We sell trimming cells to plants that mould glass-backed interior panels, and we need our own robot arm for them: a six-axis arm on its own stand, carrying a plain-water cutting head round the panel edges. Plan on 100 a year. The wrist has to get at least 2.8 m from the base axis, and the flange must take 20 kg with its centre 100 mm in front of the face. Keep that flange to ISO 9409-1-40-4-M6, because customers have other tools. The base should swing at least 160 degrees to either side, and the tool must turn a full turn with the water on, so we can cut a closed outline without unwinding. I want 150 degrees a second or better on the three big axes, and the nozzle back at a taught point within 0.5 mm.

The booth gives you 400 V three-phase, air at 6 bar and water at 3,800 bar, which leaves through a 0.2 mm jet. The water must shut off by itself if air or power fails. It's wet in there, with glass dust everywhere, and plants run two shifts. They'll accept one planned stop a year for wear parts, not more. The stand bolts to the floor inside a 1.25 m square, the shoulder should be at least 0.9 m up to see over the fixtures, and the whole thing has to stay under 1,000 kg for the customers' forklifts.

Cost aim is 60,000 euros to build, without pump and control cabinet. How you make it and who supplies what is up to you.

## Design

**What loads a trimming arm**

The jet itself hardly counts. Water at 380 MPa leaves at about 870 m/s, and a 0.2 mm hole passes roughly 0.018 kg/s, so the reaction is about 16 N. The load is weight at long reach: 20 kg, 100 mm beyond the flange.

An elbow that is nearly straight follows a path badly, so I want spare reach at 2.8 m. With the shoulder 150 mm ahead of the base axis, an upper arm of 1,150, an elbow offset of 190 and a forearm of 1,800, the wrist reaches 150 + 1,150 + √(190² + 1,800²) = 3,110 mm. At 2.8 m the elbow is still 54 degrees from straight.

Equal links would give the same reach but put the elbow about 0.33 m further out. With its two drives it weighs an estimated 63 kg, which adds 200 N m at the shoulder. That is nearly all the margin I have. With estimated link masses, the arm held out level needs (149 × 0.5 + 63 × 1.2 + 31 × 2.1 + 6 × 2.95 + 20 × 3.16) × 9.81 = 2,900 N m. The shoulder drive gives 3,130 continuously.

**Six drives**

J1 to J3 use bought cycloidal reducers, whose own main bearings carry the links. J1 needs an open middle for water and cables, so its motor stands 136 mm off the axis and drives a 28/108 gear pair ahead of the 34.86 reducer. That makes 134 in all, or 178 degrees a second at 4,000 rpm. J2 and J3 have no such need, and their motors lie on the axis.

| Axis | Needed, N m | Rated / peak, N m | Speed, deg/s |
|---|---|---|---|
| J1 | acceleration only | 1,960 / 4,900 | 175 |
| J2 | 2,900 | 3,130 / 7,800 | 175 |
| J3 | 820 | 1,230 / 3,000 | 180 |
| J4 | 40, wrist bent | 125 / 300 | 350 |
| J5 | 40 | 62 / 120 | 360 |
| J6 | 20 with the load 100 mm off axis | 24 / 56 | 600 |

J1 swings an estimated 800 kg m², motor included. Its peak torque gives 6 rad/s², so it reaches full speed in half a second.

J4 turns the whole forearm through two spur stages. Its hollow spindle, bored 35, runs in a back-to-back pair of 65 × 100 bearings. Face to face, the same pair would have less effective spread against the forearm's tipping moment. J5 has a bought hypoid gearmotor and three spur gears. Its gearbox bush and idler pin are eccentric, so turning them closes both meshes to 0.01 mm of play. J6 has a size 20 strain wave set. The J6 crossed roller bearing sees 200 N at 122 mm, or 24 N m.

**Getting 3,800 bar past six joints**

Rotary swivels would put a moving high-pressure seal at every joint, in glass dust, with one service stop a year. I use coils of stainless pressure tube instead, which wind and unwind like torsion springs. Only the needle then has a moving high-pressure seal.

The limit is bending. I allow 300 MPa with yearly renewal. The J4 coil has 5.2 turns of 6.35 mm tube at radius 170, so 150 degrees bends it to 193,000 × 3.175 × 2.62 / 5,560 = 289 MPa. For J6 I change to 3.2 mm tube. Its 4,430 mm of winding sees 292 MPa at 240 degrees, where the larger tube would see about 580. Water pressure adds its own stress, so fatigue under both has to be worked out. Beyond those angles the joints move only in jog with the line vented, and the controller's safety-rated position check enforces it.

The tube comes in 6 m lengths, so the J1 coil is two pieces joined by an elbow. It hangs inside the stand, and a straight stem carries the water up the J1 axis in its own guard tube. Collet glands grip the plain tube, so the coned ends carry no bending.

The needle is 1.4 mm across, and water pushes it up with 380 × 1.54 = 585 N. With estimated friction, closing takes 890 N. Disc springs set to 1,260 N do that without air or power. Air at 6 bar on the 60 mm piston lifts with 1,650 N against 1,490. The air valve is closed at rest.

**Iron near the shoulder, aluminium beyond the elbow**

At 100 a year, sand casting suits the hollow bodies. Die-casting tools would not pay back, and milling from solid wastes most of the block. Most faces get 1.5 degrees of draft or 3 mm of stock for milling, and the cored castings have openings through which the cores are held.

The turret and upper arm are ductile iron. An aluminium beam of the same section would bend about 2.4 times as much, and half a metre from the shoulder a kilogram costs J2 only 5 N m, against nearly 20 on the forearm. The turret's ear sees an estimated 260 MPa at J2's peak torque, against a yield of 300 or more, which rules out grey iron there. That is too near yield for a load that comes with every hard start, so the ear's foot and the turret roof under it have to be thickened until a fatigue sum clears them; J2 doesn't carry the extra weight. The base is grey iron.

From the elbow outward the castings are A356. The forearm is a tapered tube, 130 to 92 mm outside with a 7 mm wall. Static bending at its root is about 600 N m / 79,000 mm³ = 8 MPa, so stiffness matters more there. Fatigue at J3's peak torque, above all at the drain's thread, is yet to be calculated. In iron it would weigh some 11 kg more and cost J2 another 200 N m. A carbon tube with bonded ends would save only a few kilograms, too few for its price under the cost aim.

The stand is welded from laser-cut plate and box tube, 450 mm high, which puts the shoulder at 1,015. J2's peak torque puts 7,800 / 0.895 / 4 = 2.2 kN on each of four floor anchors, or about 3.1 kN on one when the arm points over a corner. Brackets and sheet covers are laser-cut, and folded where they need a corner. Two cable hoods are printed in PA12, which needs no mould. Gears are hobbed and case-hardened. The valve body is milled from 17-4PH.

**Stopping a full circle**

A fixed J1 stop would take its own width out of the 360 degrees. Mine sits on a slide that moves 48 mm each way, so the arm passes a half turn by 2 degrees before it is caught. An overrun then stretches a soft 304 link: two rails of 11 × 6 mm, an estimated 66 kN over 60 mm, 4.0 kJ. The arm and its drive bring about 3.7 kJ, and a motor still pushing at its peak adds 4,900 × 60 / 236 = 1,250 J. Together that is nearly 1 kJ more than the link takes, so it could tear. The stop has to take 6 kJ, a fifth more than that sum because the inertia is estimated, and over 60 mm this means a mean pull of 100 kN. Wider rails would give it, but the pins, the screws and the iron round them have to be worked out for that pull first. After an overrun the link is replaced.

**Cables and hoses**

Thirteen leads and the air hose lie in two loose turns in the base, which take J1's swing, and rise through an 80 mm bore. At the elbow the ten that go on hang in a free bow of 680 mm, where 625 is needed. The four leads of J5 and J6 continue through the J4 spindle to four differently keyed plugs. Split rubber seals close the walls, and elbow, forearm and wrist unit have drains. Air hoses to the head follow the water coils in loose turns.

**Building and servicing it**

The arm is assembled with only the J4 coil of its water line, lifted by four M16 eyebolts and lowered until two pins in its base enter the stand. The rest of the water line goes on from the elbow down, then through a door in the stand, then out to the nozzle. A hatch reaches the J4 motor. Once the water line and hoses are off, the wrist unit comes away with six screws and its plugs.

**Check against the brief**

Two needs of safety are missed so far: a turret that bears every hard start, and a J1 stop that holds at full speed. The thicker ear foot and roof and the stronger stop are not yet in the model below. No arm may be released before it has both.

- Reach: met, 3,110 mm for 2,800.
- 20 kg at 100 mm: not shown yet. On estimated masses J2 has only 7% left at full stretch, as I fit no balancer. The sum must be repeated with weighed parts, and a balancer fitted if it fails.
- Flange: met, four M6 on a 40 mm circle, pilot 25.
- Base swing: met, 180 degrees each way for 160.
- Full tool turn with water on: met, 480 degrees.
- Main axis speed: met, 175 at the slowest for 150, but at full stretch only in short moves: lifting there takes 2,900 × 3.05 = 8.8 kW from J2's 5.5 kW motor, whose heating over a shift needs a sum.
- Return within 0.5 mm: to be tested. The last J4 mesh has 0.05 mm of play and no adjustment. With the wrist bent, that is 0.05 × 489 / 78 = 0.3 mm at the nozzle if the load changes sides. The lost motion of the other axes, J1's above all, must be added before the test.
- Supplies: 400 V met by all six motors. At 3,800 bar the bought tube and fittings are within their ratings of 4,000 bar or more, but the valve body and nozzle tube need a fatigue sum, then a test. At 6 bar of air the needle lifts, but below about 5.4 it may not, so I have to find the pressure drop up to the head.
- Shut-off: springs and valve provide it; friction to be tested.
- Spray, dust and two shifts on one yearly stop: not met. The orifice is diamond, at a higher price, because a sapphire one lasts about 100 hours of cutting where two shifts need thousands. At the usual 1,000 to 2,000 hours even diamond may not last the year, so its life is to be tested with all the rest, coil life above all. The buyer is still to be asked whether the orifice may be changed between shifts.
- Floor space: met, 1,095 × 1,100 mm within 1,250 square.
- Shoulder height: met, 1,015 mm for 900.
- Mass: an estimated 885 kg of 1,000, but open until the iron added to turret and stop is counted.
- 60,000 euros: not costed; the parts list needs pricing. Sand castings, the welded stand, printed hoods and bought drives serve it.

Two more points stay open. The J2 and J3 stops take peak torque and a jog overrun, but at full speed those axes rely on the controller's safety-rated check, which the cabinet must be ordered with. And if J3 squeezes its buffer flat with J4 near 124 degrees, a hose clip can brush the upper arm; the forearm bracket must hold it further in.

design.py (build123d, millimetres) builds the pieces and their assembly, and ends with product, the parts list, where each made piece names the folder of its shop programs. Its other words: bodies: what moves as one, the first standing still; joins: how the copies of a body hold; joints: a tree, each at 0 in the pose drawn; stops: copies that meet at the end of a range; couples: gears, screws, belts and cables; followers: pushed along until they touch; springs: their two ends; cables: drawn only; order: each copy with the way it comes from, and how far; show: about six seconds of the product at work; stands: false if it is held, hung or bolted down; mounted: what a wall, door or bench holds; pushed: stays until it is moved on; yearly: how many are made in a year; spec: the ratings, loads, sizes and flows of such a product; drives: what moves each axis; tools: tool points with their payload. Part 1 of 7:

FILE: design.py
"""Six-axis waterjet trimming arm on its riser: a long-reach 20 kg arm with coiled high-pressure plumbing and a cutting head."""

import math
from bisect import bisect
from functools import cache, wraps
from itertools import accumulate
from typing import NamedTuple

from build123d import *


# Each link has its own frame: x ahead, y to the robot's left, z up, with the origin on the link's axis.
UP, DOWN, AHEAD, BACK, LEFT, RIGHT = (0, 0, 1), (0, 0, -1), (1, 0, 0), (-1, 0, 0), (0, 1, 0), (0, -1, 0)

# ---- Skeleton
RISER_H = 450
J2_X, J2_Z = 150, 565
UPPER_L, J3_UP, FORE_L, FLANGE_X = 1150, 190, 1800, 100
POSE = {"J1": 4, "J2": -4, "J3": -38, "J4": 0, "J5": 11, "J6": 0}
RANGE = {"J1": (-180, 180), "J2": (-90, 135), "J3": (-75, 195), "J4": (-200, 200), "J5": (-140, 140), "J6": (-450, 450)}
# J3 counts against the upper arm. The controller keeps each axis in its range, and the arm off its riser and the floor.
# In automatic, and whenever the pump is enabled, its safety-rated position check holds J4 and J6 to what their coils bear.
# The rest of their travel is reached in jog only, with the line vented, for mastering and service.
WORKING_RANGE = {**RANGE, "J4": (-150, 150), "J6": (-240, 240)}

# ---- Shop habits
STOCK, DRAFT, LEAD = 3, 1.5, 0.5  # machining stock on castings, degrees of draft, lead-in chamfer
BREAK, MITRE_BREAK = 0.3, 0.2  # chamfer and round that are brushed onto the cut edges of pieces too large to tumble
SLIP = 0.04  # comes off a pilot or shaft that slides into its bore
WIDE_SLIP = 0.16  # and off the wide pilots of the reducers
TIGHT = 0.01  # interference of a bearing ring that turns with its load
PRESS = 0.04  # and of a hub or sleeve
GASKET_T, GASKET = 1, 0.8  # rubber sheet, and the gap that the screws squeeze it to
# Metal joint faces of the grease rooms are closed with flange sealant, and all threads are locked and sealed with compound; neither is drawn
PITCH = {3: 0.5, 4: 0.7, 5: 0.8, 6: 1, 8: 1.25, 10: 1.5, 12: 1.75, 16: 2, 20: 2.5, 24: 3}
CLEAR = {3: 3.4, 4: 4.5, 5: 5.5, 6: 6.6, 8: 9, 10: 11, 12: 13.5, 16: 17.5, 20: 22}
HEAD = {3: (5.5, 2.5), 4: (7, 3), 5: (8.5, 4), 6: (10, 5), 8: (13, 6), 10: (16, 8), 12: (18, 10), 16: (24, 14), 20: (30, 17)}  # ISO 4762 head, key
KEY = {3: (3, 1.8, 1.4), 5: (5, 3, 2.3), 6: (6, 3.5, 2.8), 8: (7, 4, 3.3), 10: (8, 5, 3.3), 18: (11, 7, 4.4)}  # DIN 6885 by width: height, depth in shaft and in hub
AIR_THREAD = (9.73, 0.907)  # G1/8
HOLD_D = 7  # holes by which a casting is screwed to the machine's table
DOWEL = {"base": (12, 30), "reducer": (8, 20), "gear plate": (8, 18), "forearm": (6, 16), "flange": (6, 12), "bulkhead": (3, 8), "J5": (4, 30), "tool": (4, 12)}  # ISO 2338 and diamond pins
# Where a pilot or a dowel has located a piece, a diamond pin clocks it. Its head and lands let their distance differ by 0.24 under the base, 0.16 at the reducers and 0.06 to 0.08 elsewhere
DIAMOND = {"base": (12.03, 11.92, 2), "reducer": (8.02, 7.94, 1.5), "gear plate": (8.04, 7.98, 1.2), "forearm": (6.04, 5.98, 1), "flange": (6.04, 5.98, 1), "tool": (4.04, 3.96, 1)}  # shank, head, land
ZERO_PIN, ZERO_MARK = 8, (4, 6)  # an axis is at zero when a pin passes both its holes (J1 to J3), or a gauge enters both its marks (J4 to J6)
DRAIN_M, CLIP_D = 8, {"dress": 18, "harness": 33}  # thread of the breather drains; bores of the P-clips


class Ring(NamedTuple):
    """A bolt circle."""
    pcd: float
    count: int
    m: float
    start: float = 0

    @property
    def dowel(self):
        """The place midway between two bolts."""
        return Ring(self.pcd, 1, 0, self.start - 180 / self.count)


class Motor(NamedTuple):
    frame: float
    stator: float
    brake: float
    encoder: float
    pilot: float
    spigot: float
    bolts: Ring
    flange: float  # thickness under the screws; 0 where the face is tapped
    shaft: float
    shoulder: float
    reach: float
    key: float  # width; 0 where the shaft ends in its own gearbox
    end_screw: float
    watts: int
    torque: float
    kg: float


class Cycloid(NamedTuple):
    flange: float
    pilot: float
    case_bolts: Ring
    carrier: float
    carrier_bolts: Ring
    ratio: float
    rated: int
    kg: float


class Stop(NamedTuple):
    """A steel pin in a rubber sleeve."""
    d: float
    length: float
    shank: float
    collar: float
    m: float
    thread: float


class Coding(NamedTuple):
    """A round connector: its thread, that of the socket's body, and the angle between its two keys."""
    m: float
    body: float
    keys: float
    rating: str


class Gear(NamedTuple):
    module: float
    teeth: int

    @property
    def r(self):
        return self.module * self.teeth / 2

    @property
    def tip(self):
        return self.module * (self.teeth + 2)


MOTOR = {
    "J1": Motor(174, 175, 50, 45, 114.3, 5, Ring(200, 4, 12, 45), 18, 32, 6, 60, 10, 8, 4500, 22, 22),
    "J2": Motor(174, 225, 50, 45, 114.3, 5, Ring(200, 4, 12, 45), 18, 32, 6, 60, 10, 8, 5500, 30, 28),
    "J3": Motor(130, 175, 40, 45, 110, 5, Ring(145, 4, 8, 45), 12, 24, 6, 50, 8, 8, 2700, 12, 13),
    "J4": Motor(90, 115, 35, 35, 80, 3, Ring(100, 4, 6, 45), 8, 14, 4, 22, 5, 4, 750, 2, 3.6),
    "J5": Motor(60, 70, 28, 20, 0, 0, Ring(0, 0, 0), 0, 11, 0, 22, 0, 0, 400, 1.3, 1.6),
    "J6": Motor(52, 56, 24, 20, 34, 2, Ring(44, 4, 4, 45), 0, 9, 9, 20.5, 3, 4, 200, 0.64, 1.0),
}
REDUCER = {
    "J1": Cycloid(400, 340, Ring(372, 12, 12, 15), 280, Ring(220, 12, 12, 15), 34.86, 1960, 58),
    "J2": Cycloid(340, 290, Ring(316, 12, 12, 15), 240, Ring(196, 12, 12, 15), 129, 3136, 46),
    "J3": Cycloid(268, 220, Ring(246, 12, 10, 15), 184, Ring(140, 10, 10), 121, 1230, 24),
}
RV_MOTOR, RV_BACK, RV_FLANGE, RV_HUB, RV_OUT = -80, -45, 40, 52, 58  # faces along J2 and J3, from the case's seat
RV_SEAT, HUB_FLOOR = 26, 36  # metal under the case screws and under the carrier screws
BACKLASH = 0.02  # per module, as hobbed

# ---- Riser
PLATE_T, TOP_T, FOOT_W, FOOT_H, FOOT_WALL, RAIL, RAIL_WALL = 12, 25, 200, 100, 6, 80, 4
TOP_X, TOP_Y, TOP_HOLE = (-325, 378), 320, 60
DECK_X, DECK_Y, DECK_Z = (-515, 580), 440, FOOT_H + PLATE_T - RISER_H
WALL_X, WALL_Y, GUSSET_Y, GUSSET_L, GUSSET_TOE = (-312, 365), 296, 100, 190, 18
RISER_WINDOW = [(142, -TOP_T), (215, -100), (-190, -100), (-123, -TOP_T)]
DOOR_SILL, DECK_HOLE = -275, 160  # the J1 stem goes in aslant through the door, and is stood upright in the deck's hole
RISER_DOOR = [*RISER_WINDOW[:2], (RISER_WINDOW[1][0], DOOR_SILL, 30), (RISER_WINDOW[2][0], DOOR_SILL, 30), *RISER_WINDOW[2:]]  # on the far side, for changing the J1 coil
FOOT_Y, ANCHOR = 550, (50, 505)  # half the length of a foot; its holes from the middle
FOOT_X = (DECK_X[0] + FOOT_W / 2, DECK_X[1] - FOOT_W / 2)
EARTH_BOLT = (288, -219, 0)
EARTH_LUG = {6: (12, 1, 5.6, 19), 16: (28, 2.5, 9, 42)}  # by screw: ring, its thickness, barrel, length from the screw

# ---- Base
BASE_X, BASE_Y, BASE_PLATE, BASE_PAD, BASE_TOP, BASE_ROOF = (-300, 235), 270, 30, 40, 115, 85
BASE_BOLTS = [(x, y) for x in (185, -185) for y in (235, -235)]
BASE_DOWELS, J1_ZERO = [(-60, 246), (-60, -246)], (12, 248)
# The arm is lifted, folded and without its water line, by four eyebolts DIN 580 M16 (700 kg each) and a spreader; they come out again after
EYEBOLT_M, EYEBOLT_SEAT, EYEBOLTS = 16, (36, BASE_PLATE - 2), [(x, side * y) for x, y in ((205, 165), (-276, 247)) for side in (1, -1)]
BASE_DRUM, BASE_BOX_Y = (214, 186), 215
EARTH_SCREW = (-86, 0, BASE_ROOF)
WINDOW_Y, WINDOW_Z = 180, (28, 92)
PANEL_Y, PANEL_Z, PANEL_T = 205, (6, 110), 4
PANEL_SCREWS = [(y, z) for y in (-195, -65, 65, 195) for z in (15, 101)]
PANEL_MID, PLUG_Y, AIR_Y, BATTERY_Y = 60, (-120, 0), 70, 135
PLUG_CUT, PLUG_HOLES = ((112, 35), (65, 35)), ((130, 32), (83, 32))  # bulkhead housings: size 24B for power, 10B for signals
POWER, SIGNAL = 0, 1
BATTERY_CUT, BATTERY_HOLES = (60, 56), (72, 44)

# ---- J1
J1_CARRIER_Z, J1_CASE_Z, J1_FLANGE_Z, J1_PILOT_H = 109, 120, (170, 195), 8
J1_INPUT, J1_INPUT_BOLTS = (122, 96), Ring(109, 6, 6)
J1_GEAR, J1_PINION, J1_GEAR_Z = Gear(2, 108), Gear(2, 28), (220, 240)
J1_MOTOR_X, J1_MOTOR_Z = -(J1_GEAR.r + J1_PINION.r), 282
J1_SEAL, J1_ROOF = (90, 110, 12), 250
J1_PINION_WAY = 42  # radius of the cored way for the pinion
TUBE_BORE, TUBE_TOP, TUBE_FLANGE, TUBE_BOLTS = 80, 263, (140, 8), Ring(118, 4, 6, 45)
J1_PAD_Z, J1_PAD_SCREWS = 276, [(-7, -63), (-7, -95)]
J1_VENT = (-100, -112, 266)
# Grease enters through the turret's roof, sinks through the reducer round its three cranks, and leaves from a sump under it by a drilling to the base's far side.
# The carrier's face and the cable tube's flange are set in liquid gasket
J1_CRANKS, J1_SUMP, J1_OUTLET, OUTLET_THREAD = Ring(170, 3, 20, 30), (190, 4), (0, -190, 97), (12, 1.5, 10)
CAP_D, CAP_Z = 94, 274  # the rubber cap over the cable tube
J1_LOOP_R, J1_LOOP_END, J1_LOOP_BEND = (80, 148), 155, 40  # the harness's two loose turns in the base: radii, angle of the fixed end, bend up the cable tube
# The stop of J1 floats: the turret's pin pushes a slide's pin along until a slot ends in the link under it, 2 degrees past either half turn.
# An overrun then stretches the link's two rails with 66 kN in the mean and 83 at most, which takes up 4.0 kJ.
J1_STOP_R, SLIDE_X, SLIDE_SIZE, SLIDE_T, SLIDE_TRAVEL, SLIDE_PLAY = 236, -226, (64, 544), 25, 48, 0.5
SLIDE_TAPER = (24, 150, 210)  # half width of the ends, which let the base bolts pass, and where the taper begins and ends
LINK_T, LINK_RAIL, LINK_EYE, LINK_STRETCH, LINK_END, STOP_DOG = 6, 11, 15, 60, 30, (20, 5.5)  # the dog at the end of the pin's thread pulls the link
SHOULDER, SHOULDER_BOSS, SLOT_R = (20, 50, 16, 22), (48, 74), 10.3  # ISO 7379: shoulder, its length, thread, its length; the boss's diameter and underside
SLIDE_SCREWS, SLIDE_TOP = [(SLIDE_X, y) for y in (145, -145)], BASE_TOP + LINK_T + SLIDE_T
SHOULDER_Z = SLIDE_TOP + SLIDE_PLAY - SHOULDER[1]

# ---- Turret
TURRET_R, TURRET_Z = (214, 190), (232, 274)
EAR_R, EAR_Y, EAR_BACK = 190, 50, -33
EAR = [(J2_X, J2_Z, EAR_R), (-90, 310, -150), (88, 258, 18), (158, 258, 18), (296, 356, -60)]
COWL, COWL_Y, COWL_WALL = [(222, 718, 36), (68, 718, 36), (68, 500, 36), (106, 290, 36), (150, 290, 36), (222, 480, 36)], -150, 14
GUARD_LUG, GUARD_Y, GUARD_SCREWS = (-75, 25, 239, 275), (272, 322), [(-45, 260), (-5, 260)]
STRUT_X, STRUT_FOOT_Y, STRUT_Z, STRUT_SCREWS = (95, 175), 205, (190, 255), [(113, 234), (157, 234)]
J1_LUG, J1_LUG_Y, J2_STOP = (170, 300, 190, 245), 40, (J2_X, J2_Z - 207)
STOP = {"J1": Stop(40, 36, 28, 8, 24, SLIDE_T), "J2": Stop(56, 85, 44, 44, 24, 36), "J3": Stop(40, 48, 28, 10, 20, 28)}  # just beyond the ranges
J2_ZERO, HARNESS_CLIP = (-174, 44), (-20, 179, 266)  # from the J2 axis; the screw of the harness's clip
GUARD = [(20, 243, 15), (35, 320, 40), (35, 520, 60), (-5, 618, 25), (-86, 618, 20), (-98, 315, 40), (-62, 243, 15)]
GUARD_FOOT = (-90, 40, 240, 273)  # solid round its screws
COVER_WALL, SLEEVE, SLEEVE_FLANGE = 3, (8.5, 6), (18, 1.5)  # a flanged steel sleeve takes the load of each screw

# ---- Upper arm: rows are height, back and front, inner and outer side, fullness
ARM_PARTING, ARM_WALL = 180, 9
ARM = [(70, -104, 104, 112, 236, 5), (150, -103, 103, 110, 250, 5), (280, -100, 100, 112, 250, 5), (500, -98, 98, 122, 245, 5),
       (800, -98, 98, 138, 238, 4.5), (980, -102, 102, 152, 234, 4), (1100, -110, 110, 160, 226, 3.5)]
ARM_ROOM = (105, 1085)
J3_FACE_Y = 100
HUB = {"J2": (170, 122, 196), "J3": (125, 86, 235)}  # outer radius, radius of the screw pocket, outer face
ARM_PORTS, PORT_D = ((300, 114), (600, 130), (880, 147)), 56  # core holes in the inner side: height, seat. The harness leaves by the middle one, below the elbow's sweep
ARM_CLIP_Y, ARM_CLIP_Z = 139.5, 810  # seat of its clip
PAD_Y = {"J2": 254, "J3": 238}
PAD_SCREWS = {"J2": [(-45, 148), (45, 148)], "J3": [(-26, 104), (26, 104)]}
PAD_SPARE = [(-64, 216), (64, 216)]
STOP_LUG, FORWARD_LUG, LUG_Y = (-194, 53), (107, 184), 104
# The rib of the J3 stop bends round the reducer, and its ends stand in the pin's way: it stops the elbow before the water line meets the beam
RIB_R, RIB_BACK, RIB_Y = (142, 176), 36, 128  # its sides from the J3 axis, half its straight back, its face
RIB_END, RIB_GAP = (160, 17), 2  # its round ends: distance from the J3 axis, radius; their gap to the buffer at the ends of the range
ARM_DRAINS, J3_ZERO = [(-78, 126), (78, 126)], -155
COVER_Y, COVER_PLUG, COVER_SCREWS = (198, 252), (-158, 214, 40), [(-140, 160), (-146, 290), (-130, 385)]
COVER = [(-108, 70, 12), (-108, 430, 12), (-135, 430, 15), (-215, 362, 30), (-256, 300, 30), (-256, 110, 40), (-220, 55, 25)]
ARM_INLET = (217, 340, 36)  # where the harness enters the beam: y, z, diameter
INLET_BOSS_X, INLET_BOSS = -104, (34, 50)  # a boss on the beam's corner seats the inlet's seal all round: its face, depth and width
CAP_SQUEEZE, INLET_SQUEEZE, PORT_SQUEEZE = 2.2, 0.7, 1.4  # on the radius of the split cable seals, which closes them on their cables

# ---- Elbow
ELBOW_PARTING, ELBOW_FAR, ELBOW_TOP, ELBOW_FRONT, ELBOW_R, ELBOW_FLOOR = 40, -150, 330, 165, 143, 78
ELBOW_BOX = [(20, 300, 35), (-62, 300, 35), (-108, 250, 35)]
ELBOW_NOSE = [(20, 78, 326, -146, 96, 4.5), (90, 76, 322, -148, 97, 3.6), (185, 74, 314, -150, 99, 3)]  # x, bottom, top, far, near, fullness
J3_STOP, J3_MOTOR_PAD, ELBOW_WEB_Y = (140, 85), 118, 22
ELBOW_PORT, ELBOW_DRAIN = (-70, 128), (-85, -100, 76.4)
ELBOW_CLIP, ELBOW_CLIP_Y, CLIP_BRACKET, CLIP_BRACKET_SCREWS = (200, 240), 66, (35, 108), [(-20, 122), (20, 122)]  # radius and angle of the harness; half width and root of its bracket
BACK_DRAINS = [(-142.6, 15, 172), (-140.6, -95, 240)]  # the back is the floor when the forearm points up
ELBOW_HOLD, GEAR_CASE_HOLD = (215, 124), Ring(136, 3, 0, 30)  # holding holes, under the J3 reducer and the J4 retainer
ELBOW_PAD, ELBOW_PAD_AT = (60, 22), (95, 192)  # four spare holes on the near side
HATCH, HATCH_RIM, HATCH_Y = (-95, 138, 180, 282), 15, ELBOW_FAR + STOCK  # on the far side, for changing the J4 motor
HATCH_SCREWS = [*((x, z) for x in (-80, -12, 55, 123) for z in (HATCH[2] - 8, HATCH[3] + 8)), (HATCH[0] - 8, 240), (HATCH[1] + 8, 240)]

# ---- J4. Places across the forearm are y and z from its axis
J4_PINION, J4_FIRST, J4_SECOND, J4_GEAR = Gear(0.8, 17), Gear(0.8, 153), Gear(1.25, 17), Gear(1.25, 125)
J4_COUNTER_ANGLE, J4_MOTOR_ANGLE = 196, 77
J4_PLATE_T, J4_ROOM_X, J4_WALL_X, J4_BARREL_X, J4_BARREL_R = 20, 245, 262, 322, 84
J4_CASE_SCREWS = [(60, 71), (8, 93), (-135, 30), (-92, -99), (-20, -95), (38, -85)]
J4_DOWELS, J4_VENT = [(89, 26), (-56, -96)], (J4_WALL_X, -104, 16)
J4_FIRST_X, J4_NUT_X, J4_GEAR_X = (199, 209), (211, 222), (222, 238)
J4_HUB, J4_KEY_RELIEF, FIRST_KEY, SPINDLE_KEY = 26, (6, 21), (5, 18, 197), (18, 36, 231)  # keyseats: width, length, middle
# The spindle's bearings are a matched pair, back to back, whose preload is ground into their rings; spacers of equal length keep it
J4_BEARING, J4_BEARING_X = (65, 100, 18), (250, 300)
J4_SHIM, J4_NIP = 0.5, 0.03  # the shim under the retainer, from 0.15 to 0.55, is chosen so much thinner than the gap, and the nose clamps the outer rings
COUNTER_BEARING, COUNTER_X, COUNTER_SEAT = (15, 32, 9), (176, 248), 17
COUNTER_SCREW, COUNTER_SCREW_ROOM = (5, 12), 8  # the end screw that clamps the rear bearing and the first gear; depth of the recess for its head
J4_TAIL_SEAL, J4_SEAL, J4_THREAD, J4_SEAT, SPINDLE_BORE = (45, 62, 8), (75, 95, 8), (60, 2), 62, 35
RETAINER_T, RETAINER_BOLTS = 10, Ring(140, 6, 6)
SPINDLE_FLANGE, SPINDLE_X, SPINDLE_BOLTS = 168, (346, 364), Ring(150, 8, 8, 22.5)

# ---- Forearm and wrist unit
FORE_ROOT, FORE_END, FORE_WALL = (348, 384, 92), (1251, 1265, 60), 6  # flanges: from, to, radius
FORE = [(384, 65), (520, 63), (720, 60), (930, 52), (1120, 47), (1251, 46)]  # x, radius
FORE_PILOT, FORE_BOLTS = (88, 4), Ring(106, 6, 6, 30)
BULKHEAD, BULKHEAD_SOCKETS, FORE_DRAIN = (87.6, 5), Ring(40, 4, 0, 45), (1210, 0, -46.3)  # the wrist unit's leads unplug at a disc in the joint
BULKHEAD_ROOM = 0.35  # before the wrist unit's pilot, so that the flanges always seat first; the sealant of the joint beds the disc
BULKHEAD_X, BULKHEAD_PIN = FORE_END[1] - FORE_PILOT[1] - BULKHEAD_ROOM - BULKHEAD[1], (42, 0)
WRIST_LEADS = {  # no plug enters another's socket
    "J6 power": Coding(12, 16, 120, "M-coded, 6 poles, 630 V 8 A"),
    "J5 power": Coding(17, 20, 90, "6 poles, 630 V 14 A"),
    "J5 encoder": Coding(12, 16, 150, "A-coded, 8 poles, 30 V 2 A"),
    "J6 encoder": Coding(12, 16, 180, "X-coded, 8 poles, 50 V 0.5 A"),
}
FORE_PAD_Y, FORE_PAD_SCREWS = -68, [(516, -12), (516, 12)]
CLAMP_X, CLAMP_Y, CLAMP_HALF = 1000, -58, 14
UNDER_PADS, UNDER_PAD_W = [(595, 70, -68), (CLAMP_X, 30, -60)], 44  # for the user's equipment: middle, length, face
NECK = [(1272, -44, 44, -44, 44, 2), (1430, -45, 45, -45, 45, 2), (1500, -47, 54, -48, 48, 2.3), (1560, -48, 78, -51, 51, 2.8), (1625, -48, 93, -54, 54, 3.2)]
HOUSE_X, HOUSE_FAR, CHEEK_Y = (1483, 1690), -52, (50, 98)
CHEEK = [(1606, 12, 24), (1605, 0, 24), (1606, -12, 24), (1685, -38, 24), (1822, -38, 24), (1838, -22, 24), (1839, 0, 24), (1838, 22, 24), (1822, 38, 24), (1685, 38, 24)]
GEAR_FLOOR_Y, GEAR_LID_T, GEAR_COVER_T = 76, 6, 17  # a lid shuts the gears in, and the J6 leads lie dry between it and the cover
GEAR_COVER_SCREWS = [(x, side * z) for x, z in ((1603, 25), (1645, 42), (1710, 56), (1770, 56), (1842, 42)) for side in (1, -1)]
MOTOR_WINDOW, MOTOR_COVER_T, LID_T = (1494, 1681, 38), 4, 3
MOTOR_COVER_SCREWS = [(x, z) for x in (1510, 1590, 1670) for z in (43.5, -43.5)]
J5_CABLE_X, J5_CABLE_WAY, LEAD_BUSH_Y, J5_VENT = 1598, 19, 86, (1740, 87, -62)
COVER_DRAIN, COVER_CLIP = (1668, 15), (1630, -14)  # on the motor cover
SCALLOP_D = 76  # room for the tool at both ends of J5

# ---- J5 and J6
J5_PINION, J5_GEAR, HYPOID_RATIO = Gear(1.5, 24), Gear(1.5, 60), 25
# The idler's pin and the gearbox's bush are eccentric, drawn in mid-throw. Turning them closes each mesh until its play is 0.01, and takes up wear.
ECCENTRIC, CLOSED = 0.2, 0.07
J5_IDLER_X = FORE_L - 2 * J5_GEAR.r + CLOSED
J5_PINION_X = J5_IDLER_X - J5_GEAR.r - J5_PINION.r + CLOSED
HYPOID, HYPOID_PILOT, HYPOID_SHAFT, HYPOID_KEY, HYPOID_BOLTS = 60, 38, 20, 6, Ring(62, 4, 5, 45)
HYPOID_BACK, HYPOID_HOLE = -35, 6  # the gearbox's screws pass through it from the motor window, with room for the bush's throw
ECCENTRIC_BUSH, BUSH_FLANGE, BUSH_HOLES = 48, (53, 2), Ring(42.4, 6, 3, 30)  # two opposite spanner holes are always clear of the idler
BUSH_ROOM = 0.2  # behind its flange, so that the gearbox always seats on the housing
J5_TEETH_Y, J5_BEARING_Y, TRUNNION_D, WRIST_SEAL, PIPE_SEAL, PIPE_Y = (79, 91), 57, 54, (60, 72, 6), (24, 32, 4), (42, 104.5)
IDLER_BEARING, IDLER_SEAT, IDLER_HEAD = (20, 47, 14), (16, 6), (26, 5)
IDLER_TIGHT = 0.02  # the idler's bore is N6 and is pressed on with retaining compound; the bearing has C3 clearance to suit
CROSSED, CROSSED_INNER, CROSSED_OUTER = (35, 95, 15), Ring(45, 8, 5, 22.5), Ring(83, 8, 4, 22.5)
J5_DOWELS = Ring(CROSSED_INNER.pcd, 2, 0)
WRIST_X, WRIST_Y, WRIST_Z, WRIST_ROOM = (-84, 39), 46, 52, (35, 38)
WRIST_COVER_SCREWS = [(y, z) for y in (22, -22) for z in (45, -45)]
J6_MOTOR_X, J6_WALL_X, J6_BEARING_X = 23, 33, 71
WAVE_OD, WAVE_W, WAVE_PD, WAVE_CUP, WAVE_HUB, WAVE_RATIO = 70, 7.5, 50.8, 21.3, (21, 4.7), 50  # strain wave set, size 20
WAVE_BOLTS, WAVE_BOSS, WAVE_BOSS_BOLTS = Ring(62, 12, 3, 15), (32, 16, 4), Ring(24, 8, 5)
WAVE_X = 44.2  # seat of the circular spline
NOSE_D, NOSE_PORT_X, SEAL_CAP, FLANGE_D = 97, 61, (98, 94.5), (WRIST_SEAL[0], 50)
TOOL_BOLTS, TOOL_PILOT, TOOL_DOWEL = Ring(40, 4, 6, 45), 25, DOWEL["flange"][0]  # ISO 9409-1-40-4-M6

# ---- Tool. The head's own frame has z up the nozzle
ADAPTER, ADAPTER_BORE, ADAPTER_FLOOR, STEM_BOLTS = (72, 100), 54, 10, Ring(63, 4, 4, 45)
STEM, STEM_FLANGE, STEM_FLAT, STEM_SCREWS = (36, 268), 8, 219, [(241, 0), (259, 0)]
STEM_DOWELS, VALVE_DOWELS = [(228, 0), (250, 8)], [(-13, 11), (15, 0)]
HEAD_AT, HEAD_TILT = (327, 0, -25), 20
VALVE, VALVE_SCREWS = (44, 26, 36), [(15, 10), (15, -10)]
NECK_THREAD, NOZZLE_THREAD, GLAND_THREAD = (14, 1), (10, 1), (10, 1)
NOZZLE_Z, NUT_Z, NUT_AF, NOZZLE_BORE = (-111, -7), (-122, -102), 17, 3
NOZZLE_AF, NOZZLE_FLATS = 8, [(-37, -24), (-97, -84)]
NEEDLE_D, NEEDLE_SHANK, SEAT_Z, SEAT, PACKING, VALVE_LIFT = 1.4, (3, 10), -3, (8.9, 1), (6, 2.5, 5.5), 1.2  # the shank's diameter and start
INLET_X, INLET_CONE, INLET_D = -11, 2.8, 1.2
LAND, BACK_UP, WEEP_D = (4.5, 0.5), (12, 2), 2  # narrow sealing faces of seat and orifice; the ring behind the packing; holes that let a leak out
ACTUATOR_Z, ACTUATOR_D, ACTUATOR_BOLTS = (32, 38, 62, 79, 107), (72, 42, 20), Ring(66, 6, 3)
PISTON_D, PISTON_RODS, PISTON_Z, CYLINDER_FLOOR = 60, (10, 14), (35, 49, 58, 112), 45
SPRING_D, SPRING_STACK, SPRING_SHIM = 28, (18, 1.25, 32.2), (20, 28, 2)  # discs, their thickness, fitted height; the shim over them
# Each stack is gauged, and its shim (0.3 to 3) chosen, for 1260 N within 20. After 5% of set that still shuts the needle with 1180 N against 890:
# 585 N of water, 255 N of friction in the packing and 50 N in the O-rings. 6 bar of air (1650 N) lifts it against 1490 N, with water or without.
SENSOR, SENSOR_AT, SENSOR_SCREWS = (64, 44, 58), (-46, -30), [(-32, -28), (-60, -28)]
SHUTTER_SCREWS, SENSOR_SIDE_SCREW = (-68, -46, -24), (-40, -47)
HEAD_CLAMP = [(-10, -16), (34, -16), (34, -6), (50, -2), (57, -12), (63, -9), (58, 8), (34, 16), (-10, 16)]
BRACKET_T, HEAD_CLAMP_T, HOSE_CLAMP = 6, 8, (250, 74)

# ---- Plumbing
BIG_TUBE, SMALL_TUBE, BEND_R = (6.35, 2.15), (3.2, 1), (32, 15)  # 1/4 and 1/8 inch pressure tube: outside, bore
CONED = {BIG_TUBE: (3.18, 0.907, 14), SMALL_TUBE: (1.4, 0.635, 8)}  # each end: the tip of its cone, and pitch and length of the thread for its collar (1/4-28, 1/8-40)
CONE, CONE_SEAT = 59, 60  # cone-and-thread fittings for 4100 bar: the tube is a degree sharper than its seat, and seals round its tip
PORT_Z, PORT_END, COUPLING_HOLES = 9.5, 20, [(-11, 12), (11, 12)]  # coupling: height of its bore; the tube's end from the middle
COLLET, GLAND_END = 36, 46  # each gland ends in a collet that grips the plain tube, so that cone and thread carry no bending
DRUM, DRUM_BOLTS, DISC_D = (150, 90, 68), Ring(120, 3, 6, 90), 165
DRUM_SLEEVE = {6: (10, 1.5), 5: (8, 1)}  # by screw: the steel tube that it clamps through the plastic, and its wall
COIL_R = {"J1": 128, "J2": 100, "J3": 100, "J4": 170, "J5": 85, "J6": 57}
# Each coil is relaxed in the middle of its working range. At the ends they bend to 274, 274, 275, 289, 273 and 292 MPa, of 300 allowed; they are renewed yearly.
# In jog, without pressure, those of J4 and J6 reach 385 and 547 MPa, and yield at 690.
COIL_TURNS = {"J1": 9, "J2": 7, "J3": 8, "J4": 6, "J5": 10, "J6": 12}
J1_LOWER_TURNS, J1_LOWER_RISE = 4.5, 77  # the tube comes in lengths of 6 m, so the J1 coil is two in series, whose legs meet square in an elbow
TUBE_SLEEVE, SLEEVE_FROM = (6, 10, 330), 40  # a hose stretched over the upper part of the arm tube: bore, outside, length; its distance from the tube's end
COIL_LEG = 84  # from a coil to the middle of its coupling
STRUT_Y, STRUT_TOP = 447, [(250, 470), (140, 690), (25, 500)]
WRIST_DRUM, WRIST_DRUM_BOLTS = (64, 26, 65), Ring(46, 3, 5, 60)
J1_COUPLING_Z, TURRET_TUBE_Z, J3_COIL_Y, J4_COIL_X, J4_COIL_END, J4_COIL_LEG = 380, 298, 274, 500, 215, 100
J5_COUPLING_X, J5_COIL_Y, J5_COIL_LEG, J6_COIL_X = 1550, -215, 92, (122, 238)
J1_FOOT_Z, J1_COIL_RISE, STEM_CLAMP = -105, 150, GLAND_END + 13  # a clamp at each end of the J1 stem takes the coil's torque past the cones
STEM_GUARD, STEM_GUARD_Z = (12, 1.5), (J1_FOOT_Z + STEM_CLAMP + 10, J1_COUPLING_Z - STEM_CLAMP - 10.5)  # between those clamps
WRAP_R, WRAP_ANGLE, BRACKET_CLIP_Y, WRIST_CLIP = {"J4": 210, "J5": 52, "J6": 46, "stem": 39}, -20, -227, (55, -34)  # the hoses' loose turns, and their clips
OUTRIGGER_T, ANGLE_T, CLAMP_PITCH = 5, 4, 22

# ---- On the elbow
VALVE_PLATE, VALVE_PLATE_SCREWS = (-70, 215, -135, 0), [(x, y) for x in (-52, 30) for y in (-117, -12)]
BOX, BOX_AT, BOX_WALL, BOX_LID, BOX_SCREWS = (120, 80, 90), (18, -65), 3, 20, [(-25, 0), (25, 0)]
BOX_GLANDS, BOX_PLUG = [(x, 34) for x in (-30, 0, 30)], (-12, 32, 20)  # the plug: x, z, thread
BOARD, BOARD_HOLES, BOARD_Z, BOARD_ROW = (92, 56, 1.6), [(x, y) for x in (-42, 42) for y in (-24, 24)], 14, 16
REGULATOR_AT, REGULATOR, REGULATOR_PORTS, REGULATOR_SCREWS = (108, -105), (40, 45), (12, 32), [(-13, -13), (13, 13)]
AMPLIFIER, AMPLIFIER_AT, AMPLIFIER_SCREWS = (100, 80, 90), (-15, -160), [(-42, -130), (-8, -130)]  # under the gear case, on a tab of its plate
SOLENOID_AT, SOLENOID, SOLENOID_HOLES = (178, -40), (44, 27, 18), [(-17.5, 9), (17.5, 9)]

F0 = Pos(0, 0, RISER_H) * Rot(0, 0, 180)
F1 = F0 * Rot(0, 0, POSE["J1"])
F2 = F1 * Pos(J2_X, 0, J2_Z) * Rot(0, POSE["J2"], 0)
F3 = F2 * Pos(0, 0, UPPER_L) * Rot(0, -POSE["J3"], 0)
FG = F3 * Pos(0, 0, J3_UP)  # the elbow again, with the origin on the forearm's axis
F4 = FG * Rot(POSE["J4"], 0, 0)
F5 = F4 * Pos(FORE_L, 0, 0) * Rot(0, -POSE["J5"], 0)
F6 = F5 * Pos(FLANGE_X, 0, 0) * Rot(POSE["J6"], 0, 0)
HEAD_PLACE = Pos(HEAD_AT) * Rot(0, -HEAD_TILT, 0)
FH = F6 * HEAD_PLACE


# ================================================================ Places and outlines

def polar(r, angle, centre=(0, 0)):
    return centre[0] + r * math.cos(math.radians(angle)), centre[1] + r * math.sin(math.radians(angle))


def facing(at, way):
    """The plane at a point that looks along way."""
    return Plane(origin=at, x_dir=LEFT if abs(way[0]) > 0.9 else AHEAD, z_dir=way)


def side(y=0):
    """The side view (x, z) at y; it looks to the right."""
    return facing((0, y, 0), RIGHT)


def across(x=0, z=0):
    """The end view (y, z) at x; it looks ahead."""
    return facing((x, 0, z), AHEAD)


def level(z=0):
    return facing((0, 0, z), UP)


def on(plane, points):
    return [tuple(plane.from_local_coords((p[0], p[1], 0))) for p in points]


def ring(bolts, centre=(0, 0)):
    return [polar(bolts.pcd / 2, bolts.start + 360 * k / bolts.count, centre) for k in range(bolts.count)]


def grid(size, centre=(0, 0)):
    return [(centre[0] + i * size[0] / 2, centre[1] + j * size[1] / 2) for i in (-1, 1) for j in (-1, 1)]


def cornered(points, radius=0):
    """An outline is a row of circles (x, y, r) with a belt round them, anticlockwise; r < 0 is hollow. This one is a polygon with rounded corners."""
    if sum(a[0] * b[1] - b[0] * a[1] for a, b in zip(points, [*points[1:], points[0]])) < 0:
        points = points[::-1]
    circles = []
    for k, p in enumerate(points):
        here, r = Vector(p[:2]), p[2] if len(p) > 2 else radius
        a, b = ((Vector(q[:2]) - here).normalized() for q in (points[k - 1], points[(k + 1) % len(points)]))
        centre = here + (a + b).normalized() * r / math.sin(math.radians(a.get_angle(b)) / 2) if r else here
        circles.append((centre.X, centre.Y, math.copysign(r, b.cross(a).Z)))
    return circles


def oblong(x0, x1, y0, y1, r):
    return cornered([(x0, y0), (x1, y0), (x1, y1), (x0, y1)], r)


def opening(size, centre=(0, 0), r=3):
    return oblong(centre[0] - size[0] / 2, centre[0] + size[0] / 2, centre[1] - size[1] / 2, centre[1] + size[1] / 2, r)


def grown(outline, by):
    return [(x, y, r + by) for x, y, r in outline]


def belt(outline):
    """For each circle of an outline: where the belt meets it, the middle of its arc, where it leaves, the radius and the arc's angle."""
    normals = []
    for (x0, y0, r0), (x1, y1, r1) in zip(outline, [*outline[1:], outline[0]]):
        normals.append(math.degrees(math.atan2(y1 - y0, x1 - x0) - math.acos((r0 - r1) / math.hypot(x1 - x0, y1 - y0))))
    runs = []
    for k, (x, y, r) in enumerate(outline):
        a, b = normals[k - 1], normals[k]
        turn = (b - a + 1e-6) % 360 - 1e-6 if r >= 0 else -((a - b) % 360)
        runs.append((polar(r, a, (x, y)), polar(r, a + turn / 2, (x, y)), polar(r, b, (x, y)), r, turn))
    return runs


def shape(outline, plane=Plane.XY):
    """The face inside an outline."""
    if len(outline) == 1:
        return plane * Face(Wire.make_circle(outline[0][2], Plane(origin=outline[0][:2])))
    runs, edges = belt(outline), []
    for (a, mid, b, _, _), following in zip(runs, [*runs[1:], runs[0]]):
        if math.dist(a, b) > 1e-4:
            edges.append(Edge.make_three_point_arc(a, mid, b))
        if math.dist(b, following[0]) > 1e-4:
            edges.append(Edge.make_line(b, following[0]))
    return plane * Face(Wire(edges))


def prism(outline, plane, length):
    return Solid.extrude(shape(outline, plane), plane.z_dir * length)


def rod(at, way, d, length):
    return Solid.make_cylinder(d / 2, length, facing(at, way))


def spun(points, plane=Plane.XY, radius=0):
    """A body of revolution about the plane's normal, from points (r, z)."""
    outline = cornered([(r, z, *(rest or [radius if r else 0])) for r, z, *rest in points])
    return Solid.revolve(shape(outline, Plane(plane.origin, plane.x_dir, -plane.y_dir)), 360, Axis(plane.origin, plane.z_dir))


def drafted(outline, plane, length, edge=0, draft=DRAFT):
    """An outline drawn up from a parting plane, with draft and a rounded far edge."""
    top = plane.offset(length)
    solid = Solid.make_loft([shape(outline, plane).outer_wire(), shape(grown(outline, -abs(length) * math.tan(math.radians(draft))), top).outer_wire()], True)
    return solid.fillet(edge, [e for e in solid.edges() if abs(top.to_local_coords(e @ 0.5).Z) < 1e-4]) if edge else solid


def slab(outline, plane, behind, before, edge=0, draft=DRAFT):
    """An outline drawn with draft to both sides of a parting plane."""
    return drafted(outline, plane, -behind, edge, draft).fuse(drafted(outline, plane, before, edge, draft))


def walls_at_edges(part):
    sides = {}
    for wall in part.faces():
        for edge in wall.edges():
            sides.setdefault(edge, []).append(wall)
    return sides


def outside_edges(part):
    """All sharp outside edges."""
    normals = {edge: [walls[k].normal_at(edge @ 0.5) for k in (0, -1)] for edge, walls in walls_at_edges(part).items()}
    return [edge for edge, (a, b) in normals.items() if a.get_angle(b) > 30 and not part.is_inside(edge @ 0.5 + (a - b).normalized() * 0.3)]


def inside_corner(part, near):
    """The run of sharp inside corners that passes nearest to a point."""
    sides = walls_at_edges(part)

    @cache
    def hollow(edge):
        a, b = (sides[edge][k].normal_at(edge @ 0.5) for k in (0, -1))
        return a.get_angle(b) > 15 and part.is_inside(edge @ 0.5 + (a - b).normalized() * 0.3)

    ends = {edge: (edge @ 0, edge @ 1) for edge in sides if edge.length > 0.01}
    run = [next(filter(hollow, sorted(ends, key=lambda edge: (edge @ 0.5 - near).length)))]
    for last in run:
        run += [edge for edge in ends if edge not in run and any((p - q).length < 0.05 for p in ends[edge] for q in ends[last]) and hollow(edge)]
    return run


def section(x, y0, y1, z0, z1, n, mid):
    """A rounded section at x that is widest at the parting, mid, and leans in from there. n: 2 is an ellipse, 6 nearly square."""
    y, half, edges = (y0 + y1) / 2, (y1 - y0) / 2, []
    for high in (z1 - mid, z0 - mid):
        lean = math.tan(math.radians(DRAFT)) * abs(high)
        turns = [k * math.pi / 400 for k in range(401)]
        rise = [abs(math.sin(t)) ** (2 / n) if 0 < k < 400 else 0 for k, t in enumerate(turns)]
        fine = [Vector(x, y + (half - lean * r) * math.copysign(abs(math.cos(t)) ** (2 / n), math.cos(t)), mid + high * r) for t, r in zip(turns, rise)]
        run = [0, *accumulate((b - a).length for a, b in zip(fine, fine[1:]))]
        spots = [(bisect(run, s := run[-1] * k / 12) - 1, s) for k in range(1, 12)]
        points = [fine[0], *(fine[i] + (fine[i + 1] - fine[i]) * ((s - run[i]) / (run[i + 1] - run[i])) for i, s in spots), fine[-1]]
        ways = [Vector(0, -lean, way * high).normalized() * (run[-1] / 12) for way in (1, -1)]
        edges.append(Edge.make_spline(points, ways, parameters=list(range(13)), scale=False))
    return Wire(edges)


def between(rows, x):
    """The row at x, on curves that pass through the given rows and never overshoot them."""
    rates = [[(v - u) / (b[0] - a[0]) for u, v in zip(a, b)] for a, b in zip(rows, rows[1:])]
    slopes = [rates[0], *([2 * p * q / (p + q) if p * q > 0 else 0 for p, q in zip(a, b)] for a, b in zip(rates, rates[1:])), rates[-1]]
    k = min(max(bisect([row[0] for row in rows], x) - 1, 0), len(rows) - 2)
    h = rows[k + 1][0] - rows[k][0]
    t = (x - rows[k][0]) / h
    return [(1 + 2 * t) * (1 - t) ** 2 * a + t * (1 - t) ** 2 * h * p + t * t * (3 - 2 * t) * b + t * t * (t - 1) * h * q
            for a, b, p, q in zip(rows[k], rows[k + 1], slopes[k], slopes[k + 1])]


def flowing(rows, plane, mid, wall=0, span=None, count=14):
    """A smooth body through rows (x, y0, y1, z0, z1, n) of the plane, parted at z = mid; with a wall, the room inside it."""
    first, last = span or (rows[0][0], rows[-1][0])
    steps = [between(rows, first + (last - first) * k / (count - 1)) for k in range(count)]
    return Solid.make_loft([plane * section(x, y0 + wall, y1 - wall, z0 + wall, z1 - wall, n, mid) for x, y0, y1, z0, z1, n in steps])


# ================================================================ Features
# Each feature works on the part being built and notes itself in the piece's list of cuts, from which its programs are written.

class Cut(NamedTuple):
    kind: str
    name: str
    spots: list
    way: tuple
    d: float
    depth: float
    above: float
    more: dict


BUILDING = []


def piece(make):
    """Builds a piece once, and keeps its features with it as .cuts."""
    @cache
    @wraps(make)
    def built(*sizes):
        BUILDING.append([])
        part = make(*sizes)
        part.cuts = BUILDING.pop()
        return part
    return built


def note(kind, name, spots=(), way=UP, d=0, depth=0, above=0, **more):
    BUILDING[-1].append(Cut(kind, name, [tuple(s) for s in spots], tuple(way), d, depth, above, more))


def remove(points, spots, way):
    add([spun(points, facing(at, way)) for at in spots], mode=Mode.SUBTRACT)


def face(name, at, way, d, cored=0, above=STOCK + 1):
    """A flat round face."""
    note("round", name, [at], way, d, 0, above, cored=cored, fit=False, lead=0)
    add(rod(at, way, d, above), mode=Mode.SUBTRACT)


def bore(name, at, way, d, depth, cored=0, above=0, fit=True):
    """A bore with a flat floor; one that fits has a lead-in."""
    lead, r = LEAD * fit, d / 2
    note("round", name, [at], way, d, depth, above, cored=cored, fit=fit, lead=lead)
    mouth = [(r, -lead), (r + lead, 0), (r + lead, 0.01), (r, 0.01)] if lead else []
    remove([(0, -depth), (r, -depth), *mouth, (r, above + 0.02), (0, above + 0.02)], [at], way)


def spigot(name, at, way, d, high, outer):
    """A round pilot that stands high above its shoulder, which is cleared to outer."""
    note("spigot", name, [at], way, d, high, 0, outer=outer)
    remove([(d / 2, 0), (outer / 2, 0), (outer / 2, high + 0.01), (d / 2 - LEAD - 0.01, high + 0.01), (d / 2, high - LEAD)], [at], way)


def back_face(name, at, way, d, outer, width=6):
    """The far side of a flange, faced from the near side with a disc cutter down to d."""
    note("back", name, [at], way, d, width, 0, outer=outer)
    remove([(d / 2, 0), (outer / 2 + 2, 0), (outer / 2 + 2, -width), (d / 2, -width)], [at], way)


def pocket(name, outline, plane, way, depth, above=0, kind="pocket"):
    note(kind, name, on(plane, outline), way, 0, depth, above, radii=[c[2] for c in outline])
    add(Solid.extrude(shape(outline, plane.offset(-depth * plane.z_dir.dot(Vector(way)))), Vector(way) * (depth + above)), mode=Mode.SUBTRACT)


def skim(name, outline, plane, way, above=STOCK + 1):
    """An open flat face."""
    pocket(name, outline, plane, way, 0, above, "skim")


def drill(name, spots, way, d, depth, above=0, jig=False, fit=False):
    """Drilled holes; those that fit are reamed after."""
    note("drill", name, spots, way, d, depth, above, jig=jig, fit=fit)
    remove([(0, above), (d / 2, above), (d / 2, -depth), (0, -depth - d / 2 * math.tan(math.radians(31 if jig else 20)))], spots, way)


def cone_length(wide, narrow, angle):
    return (wide - narrow) / 2 / math.tan(math.radians(angle / 2))


def cone_seat(name, at, way, d):
    """The seat for a coned tube."""
    depth = cone_length(d, 0, CONE_SEAT)
    note("seat", name, [at], way, d, depth)
    remove([(0, 0), (d / 2, 0), (0, -depth)], [at], way)


def dowel_holes(kind, spots, way, depth=0):
    """Reamed for half a dowel, or to a given depth."""
    d, length = DOWEL[kind]
    drill("dowels", spots, way, d, depth or length / 2 + 1, jig=True, fit=True)


def zero_mark(at, way):
    drill("zero mark", [at], way, *ZERO_MARK, jig=True, fit=True)


def sink(name, spots, way, d, depth, above=0):
    """Counterbores and spot faces."""
    note("sink", name, spots, way, d, depth, above)
    remove([(0, above), (d / 2, above), (d / 2, -depth), (0, -depth)], spots, way)


def tap(name, spots, way, m, depth, pitch=None, through=False, above=0, jig=False, flat=False):
    """Tapped holes; a blind one is drilled three pitches deeper."""
    pitch = pitch or PITCH[m]
    core = round((m - pitch) * 10 + 0.01) / 10
    bottom = depth + (0 if through else 3 * pitch)
    note("tap", name, spots, way, m, depth, above, pitch=pitch, core=core, bottom=bottom, through=through, jig=jig, flat=flat)
    below = [(0, -depth)] if through else [(core / 2, -depth), (core / 2, -bottom), (0, -bottom - (0 if flat else core / 2 * math.tan(math.radians(31 if jig else 20))))]
    remove([(0, above), (m / 2, above), (m / 2, -depth), *below], spots, way)


def ream(name, spots, way, d, depth, through=False):
    note("ream", name, spots, way, d, depth, 0, through=through)
    r = d / 2
    below = [(0, -depth)] if through else [(r - 0.1, -depth), (r - 0.1, -depth - 1), (0, -depth - 1 - (r - 0.1) * math.tan(math.radians(20)))]
    remove([(0, 0), (r + 0.3, 0), (r, -0.3), (r, -depth), *below], spots, way)

def keyseat(name, ends, way, width, depth):
    """A round-ended slot in a shaft between two points."""
    note("keyseat", name, ends, way, width, depth)
    plane = facing(ends[0], way)
    add(prism([(*tuple(plane.to_local_coords(Vector(e)))[:2], width / 2) for e in ends], plane.offset(PRESS), -depth - PRESS), mode=Mode.SUBTRACT)


def keyway(bore_d, width, z0, z1):
    """A broached keyway toward +x."""
    deep = KEY[width][2]
    note("keyway", "keyway", d=width, depth=bore_d / 2 + deep, span=(z0, z1))
    add(prism(oblong(0, bore_d / 2 + deep, -width / 2, width / 2, 0), level(z0), z1 - z0), mode=Mode.SUBTRACT)


def steps(z, *lengths):
    """A stepped profile (r, z) from z upward: each step is a diameter and where it ends, a cone has two diameters."""
    points = []
    for *ds, end in lengths:
        points += [p for p in ((ds[0] / 2, z), (ds[-1] / 2, end)) if p not in points]
        z = end
    return points


def solid(z, *lengths):
    """A stepped profile that is closed on the axis."""
    return [(0, z), *steps(z, *lengths), (0, lengths[-1][-1])]


def turn(outer, inner=None, lead=LEAD):
    """A turned body about z with its square outside corners chamfered."""
    inner = inner or [(0, outer[0][1]), (0, outer[-1][1])]
    loop, broken = [*outer, *inner[::-1]], [[], []]
    for k, p in enumerate(loop):
        a, b = (Vector(q) - Vector(p) for q in (loop[k - 1], loop[(k + 1) % len(loop)]))
        size = min(lead, a.length * 0.4, b.length * 0.4)
        square = p[0] > (4 if k >= len(outer) else 0) and abs(a.dot(b)) < 1e-6 and b.cross(a).Z > 0
        broken[k >= len(outer)] += [tuple(Vector(p) + v.normalized() * size)[:2] for v in (a, b)] if square else [p]
    note("turn", "profile", outer=broken[0], inner=broken[1][::-1])
    add(spun([*broken[0], *broken[1]]))


def groove(name, d, outer, z0, z1):
    """A groove in the outside, down to d."""
    note("groove", name, d=d, outer=outer, span=(z0, z1))
    add(spun([(d / 2, z0), (outer / 2 + 1, z0), (outer / 2 + 1, z1), (d / 2, z1)]), mode=Mode.SUBTRACT)


def thread(m, pitch, z_start, z_end):
    """An outside thread, from its free end."""
    note("thread", f"thread M{m} x {pitch}", [(0, 0, z_start)], UP if z_start > z_end else DOWN, m, abs(z_start - z_end), pitch=pitch)


def ground(d, z0, z1, inside=False):
    """A seat that is ground after hardening."""
    note("grind", "seat", d=d, span=(z0, z1), inside=inside)


def ground_ends(z0, z1):
    """Both end faces, ground to length."""
    note("ends", "end faces", span=(z0, z1))


def teeth(gear, z0, z1):
    """Involute teeth of 20 degrees, with a gap on +x."""
    m, r, alpha = gear.module, gear.r, math.radians(20)
    base, root, top = r * math.cos(alpha), r - 1.25 * m, r + 1.1 * m
    involute = lambda radius: math.tan(a := math.acos(min(base / radius, 1))) - a
    gap = lambda radius: math.degrees((math.pi / 2 + BACKLASH) * m / (2 * r) - involute(r) + involute(radius))
    foot = max(base, root + 0.4 * m)
    floor = math.degrees(0.22 * m / r)
    flank = [(root, floor), (root + 0.2 * m, gap(foot) - math.degrees(0.05 * m / r))] if m > 1.3 else [(root, gap(foot) - math.degrees(0.06 * m / r))]
    edges = []
    for k in range(gear.teeth):
        a, b = 360 * k / gear.teeth, 360 * (k + 1) / gear.teeth
        rise = [polar(q, a + t) for q, t in (*flank, (foot, gap(foot)), ((foot + top) / 2, gap((foot + top) / 2)), (top, gap(top)))]
        fall = [polar(q, b - t) for q, t in (*flank, (foot, gap(foot)), ((foot + top) / 2, gap((foot + top) / 2)), (top, gap(top)))]
        for points in (rise, fall):
            edges += [Edge.make_three_point_arc(*points[:3]) if m > 1.3 else Edge.make_line(*points[:2]), Edge.make_three_point_arc(*points[-3:])]
        edges += [Edge.make_line(rise[-1], fall[-1]), Edge.make_line(fall[0], polar(root, b + flank[0][1]))]
    note("teeth", "teeth", gear=tuple(gear), span=(z0, z1))
    gaps = Face(Wire.make_circle(top + 2), [Wire(edges)])
    add(Solid.extrude(level(z0) * gaps, (0, 0, z1 - z0)), mode=Mode.SUBTRACT)


def holes(spots, d):
    return [[(x, y, d / 2)] for x, y in spots]


def bend_loss(t, r):
    """How much shorter than its outside sizes a square bend is in the flat."""
    return 2 * (r + t) - math.pi / 2 * (r + 0.43 * t)


def plate(outline, t, cutouts=(), plane=Plane.XY, corners=()):
    """Laser-cut sheet on a plane. It is folded up square at each y of corners; y is measured along the outside."""
    r, loss = 1.5 * t, bend_loss(t, 1.5 * t)
    outline, *cutouts = [[(x, y - loss * bisect(corners, y), q) for x, y, q in circles] for circles in (outline, *cutouts)]
    bends = [y - loss * (k + 0.5) for k, y in enumerate(corners)]
    note("sheet", "outline", d=t, outline=outline, cutouts=cutouts, bends=bends, r=r, place=[tuple(v) for v in (plane.origin, plane.x_dir, plane.z_dir)])
    flat = Solid.extrude(Face(shape(outline).outer_wire(), [shape(c).outer_wire() for c in cutouts]), (0, 0, t))
    half, start, place, panels = r + t - loss / 2, -2000, plane.location, []
    for y in [*bends, 2000]:
        panel = flat & Solid.make_box(4000, y - half - start, t + 2, Plane(origin=(-2000, start, -1)))
        panels += [place * s for s in panel.solids()]
        if y in bends:
            root = max(panel.faces().filter_by(Axis.Y), key=lambda f: f.center().Y)
            panels.append(place * Solid.revolve(root, 90, Axis((0, y - half, r + t), AHEAD)))
            place = place * Pos(0, y - half, r + t) * Rot(90, 0, 0) * Pos(0, -y - half, -r - t)
            start = y + half
    add(panels)


def flat_gasket(outline, cutouts, seat):
    """Rubber sheet on a face, drawn as thick as it is cut: half of its squeeze lies in each neighbour."""
    plate(outline, GASKET_T, cutouts, seat.offset((GASKET - GASKET_T) / 2))


def hexagon(af, z0, z1):
    return prism([(*polar(af / math.sqrt(3), 60 * k), 0) for k in range(6)], level(z0), z1 - z0)


class Bend(NamedTuple):
    toward: tuple
    angle: float
    r: float
    pitch: float = 0
    free: float = 0


def run_through(points, r):
    """The feeds and bends of a tube through corner points."""
    points, moves, used = [Vector(p) for p in points], [], 0
    for a, b, c in zip(points, points[1:], points[2:]):
        heading, onward = (b - a).normalized(), (c - b).normalized()
        angle = heading.get_angle(onward)
        setback = r * math.tan(math.radians(angle) / 2)
        moves += [(b - a).length - used - setback, Bend(tuple((onward - heading * onward.dot(heading)).normalized()), angle, r)]
        used = setback
    return [*moves, (points[-1] - points[-2]).length - used]


class Coil(NamedTuple):
    """Turns about a plane's normal, from one angle and height to another. Relaxed, it is wound free degrees further than it sits."""
    plane: Plane
    r: float
    start: float
    end: float
    rise: float
    free: float = 0

    def point(self, part, beyond=0, r=None):
        """The point at that part of the winding (0 to 1), or one beyond it on the tangent."""
        angle = self.start + (self.end - self.start) * part
        x, y = polar(beyond, angle + math.copysign(90, self.end - self.start), polar(r or self.r, angle))
        return tuple(self.plane.from_local_coords((x, y, self.rise * part)))


def tube(size, r, lead_in, coil=None, lead_out=()):
    """Bent tube through the points lead_in, round a coil, and on through lead_out."""
    points = [*lead_in, coil.point(0)] if coil else lead_in
    moves = run_through(points, r)
    if coil:
        inward = (coil.plane.origin - Vector(coil.point(0))).normalized()
        moves += [Bend(tuple(inward), abs(coil.end - coil.start), coil.r, coil.rise * 360 / (coil.end - coil.start), coil.free), *run_through([coil.point(1), *lead_out], r)]
    at, heading, edges = Vector(points[0]), (Vector(points[1]) - Vector(points[0])).normalized(), []
    note("tube", "tube", [at], heading, size[0], bore=size[1], moves=moves, ends=CONED[size])
    mouth = Plane(at, z_dir=heading) * Face(Wire.make_circle(size[0] / 2), [Wire.make_circle(size[1] / 2)])
    for move in moves:
        if not isinstance(move, Bend):
            edges.append(Edge.make_line(at, at := at + heading * move))
            continue
        toward = Vector(move.toward)
        plane, count = Plane(at + toward * move.r, -toward, heading.cross(toward)), math.ceil(move.angle / 180)
        for k in range(count):
            share = move.angle / count
            if move.pitch:
                arc = Edge.make_helix(abs(move.pitch), abs(move.pitch) * share / 360, move.r, lefthand=move.pitch < 0)
                arc = Rot(180 * (move.pitch < 0), 0, 0) * arc
            else:
                arc = Edge.make_circle(move.r, start_angle=0, end_angle=share)
            edges.append(plane.location * Pos(0, 0, move.pitch * share * k / 360) * Rot(0, 0, share * k) * arc)
        at = plane.from_local_coords((*polar(move.r, move.angle), move.pitch * move.angle / 360))
        heading = heading.rotate(Axis((0, 0, 0), plane.z_dir), move.angle)
    sweep(mouth, Wire(edges))
    tube_cone(size, points[0], Vector(points[0]) - Vector(points[1]))
    tube_cone(size, at, heading)


def tube_cone(size, at, way):
    """The cone on a tube's end."""
    tip, wide, narrow = CONED[size][0], size[0] + 1, size[1] - 0.2
    note("cone", "cone", [at], way.normalized(), size[0], cone_length(size[0], tip, CONE), tip=tip)
    past = cone_length(tip, narrow, CONE)
    add(spun([(narrow / 2, past), (wide / 2, -cone_length(wide, tip, CONE)), (wide / 2, past)], Plane(at, z_dir=way)), mode=Mode.SUBTRACT)


# ================================================================ Riser

@piece
def make_riser_top():
    with BuildPart() as top:
        plate(oblong(*TOP_X, -TOP_Y, TOP_Y, 10), TOP_T, holes([(0, 0)], TOP_HOLE), level(-TOP_T))  # middle hole
        chamfer(outside_edges(top.part), BREAK)
        tap("base bolts", on(level(), BASE_BOLTS), UP, 20, TOP_T, through=True, jig=True)
        tap("earth bolt", [EARTH_BOLT], UP, 16, TOP_T, through=True, jig=True)
        dowel_holes("base", on(level(), BASE_DOWELS), UP)
    return top.part


@piece
def make_riser_side(window=tuple(RISER_WINDOW)):
    back, front = WALL_X[0] - GUSSET_L, WALL_X[1] + GUSSET_L
    outline = [(back, DECK_Z), (front, DECK_Z), (front, DECK_Z + GUSSET_TOE), (WALL_X[1], -TOP_T), *window, (WALL_X[0], -TOP_T), (back, DECK_Z + GUSSET_TOE)]
    with BuildPart() as wall:
        plate(cornered(outline), PLATE_T, plane=side())
        chamfer(wall.edges().filter_by(Axis.Y, reverse=True), BREAK)
    return wall.part


def make_riser_far_side():
    return make_riser_side(tuple(RISER_DOOR))


@piece
def make_riser_cross_plate():
    with BuildPart() as wall:
        plate(oblong(-WALL_Y, WALL_Y, DECK_Z, -TOP_T, 0), PLATE_T, holes([(-COIL_R["J1"], DECK_Z + 50)], 60), across())  # hole for the water line
    return wall.part


@piece
def make_riser_gusset():
    with BuildPart() as gusset:
        plate(cornered([(0, DECK_Z), (GUSSET_L, DECK_Z), (GUSSET_L, DECK_Z + GUSSET_TOE), (0, -TOP_T - 15)]), PLATE_T, plane=side(PLATE_T / 2))
    return gusset.part


@piece
def make_riser_deck():
    with BuildPart() as deck:
        plate(oblong(*DECK_X, -DECK_Y, DECK_Y, 10), PLATE_T, [oblong(-260, 310, 150, 250, 30), *holes([(0, 0)], DECK_HOLE)], level(DECK_Z - PLATE_T))  # drain
        chamfer(outside_edges(deck.part), BREAK)
        tap("inlet coupling", on(COUPLING["inlet"], COUPLING_HOLES), UP, 5, PLATE_T, through=True, jig=True)
    return deck.part


@piece
def make_riser_foot():
    """Box tube with both ends cut on the slant, so that the anchors can be reached."""
    with BuildPart() as foot:
        with BuildSketch(side()):
            RectangleRounded(FOOT_W, FOOT_H, 2 * FOOT_WALL)
            RectangleRounded(FOOT_W - 2 * FOOT_WALL, FOOT_H - 2 * FOOT_WALL, FOOT_WALL, mode=Mode.SUBTRACT)
        extrude(amount=FOOT_Y, both=True)
        with BuildSketch(Plane.YZ):
            Trapezoid(2 * FOOT_Y, FOOT_H, 45)
        extrude(amount=FOOT_W, both=True, mode=Mode.INTERSECT)
        fillet(outside_edges(foot.part), MITRE_BREAK)
        drill("anchors", on(level(FOOT_WALL - FOOT_H / 2), grid([2 * v for v in ANCHOR])), UP, CLEAR[20], FOOT_WALL + 1, jig=True)
    return foot.part


RAIL_L = DECK_X[1] - DECK_X[0] - 2 * FOOT_W


@piece
def make_riser_rail():
    with BuildPart() as rail:
        with BuildSketch(Plane.YZ):
            RectangleRounded(RAIL, RAIL, 2 * RAIL_WALL)
            RectangleRounded(RAIL - 2 * RAIL_WALL, RAIL - 2 * RAIL_WALL, RAIL_WALL, mode=Mode.SUBTRACT)
        extrude(amount=RAIL_L)
        drill("vent", [(RAIL_L / 2, 0, -RAIL / 2)], DOWN, 8, RAIL_WALL + 1, jig=True)
    return rail.part
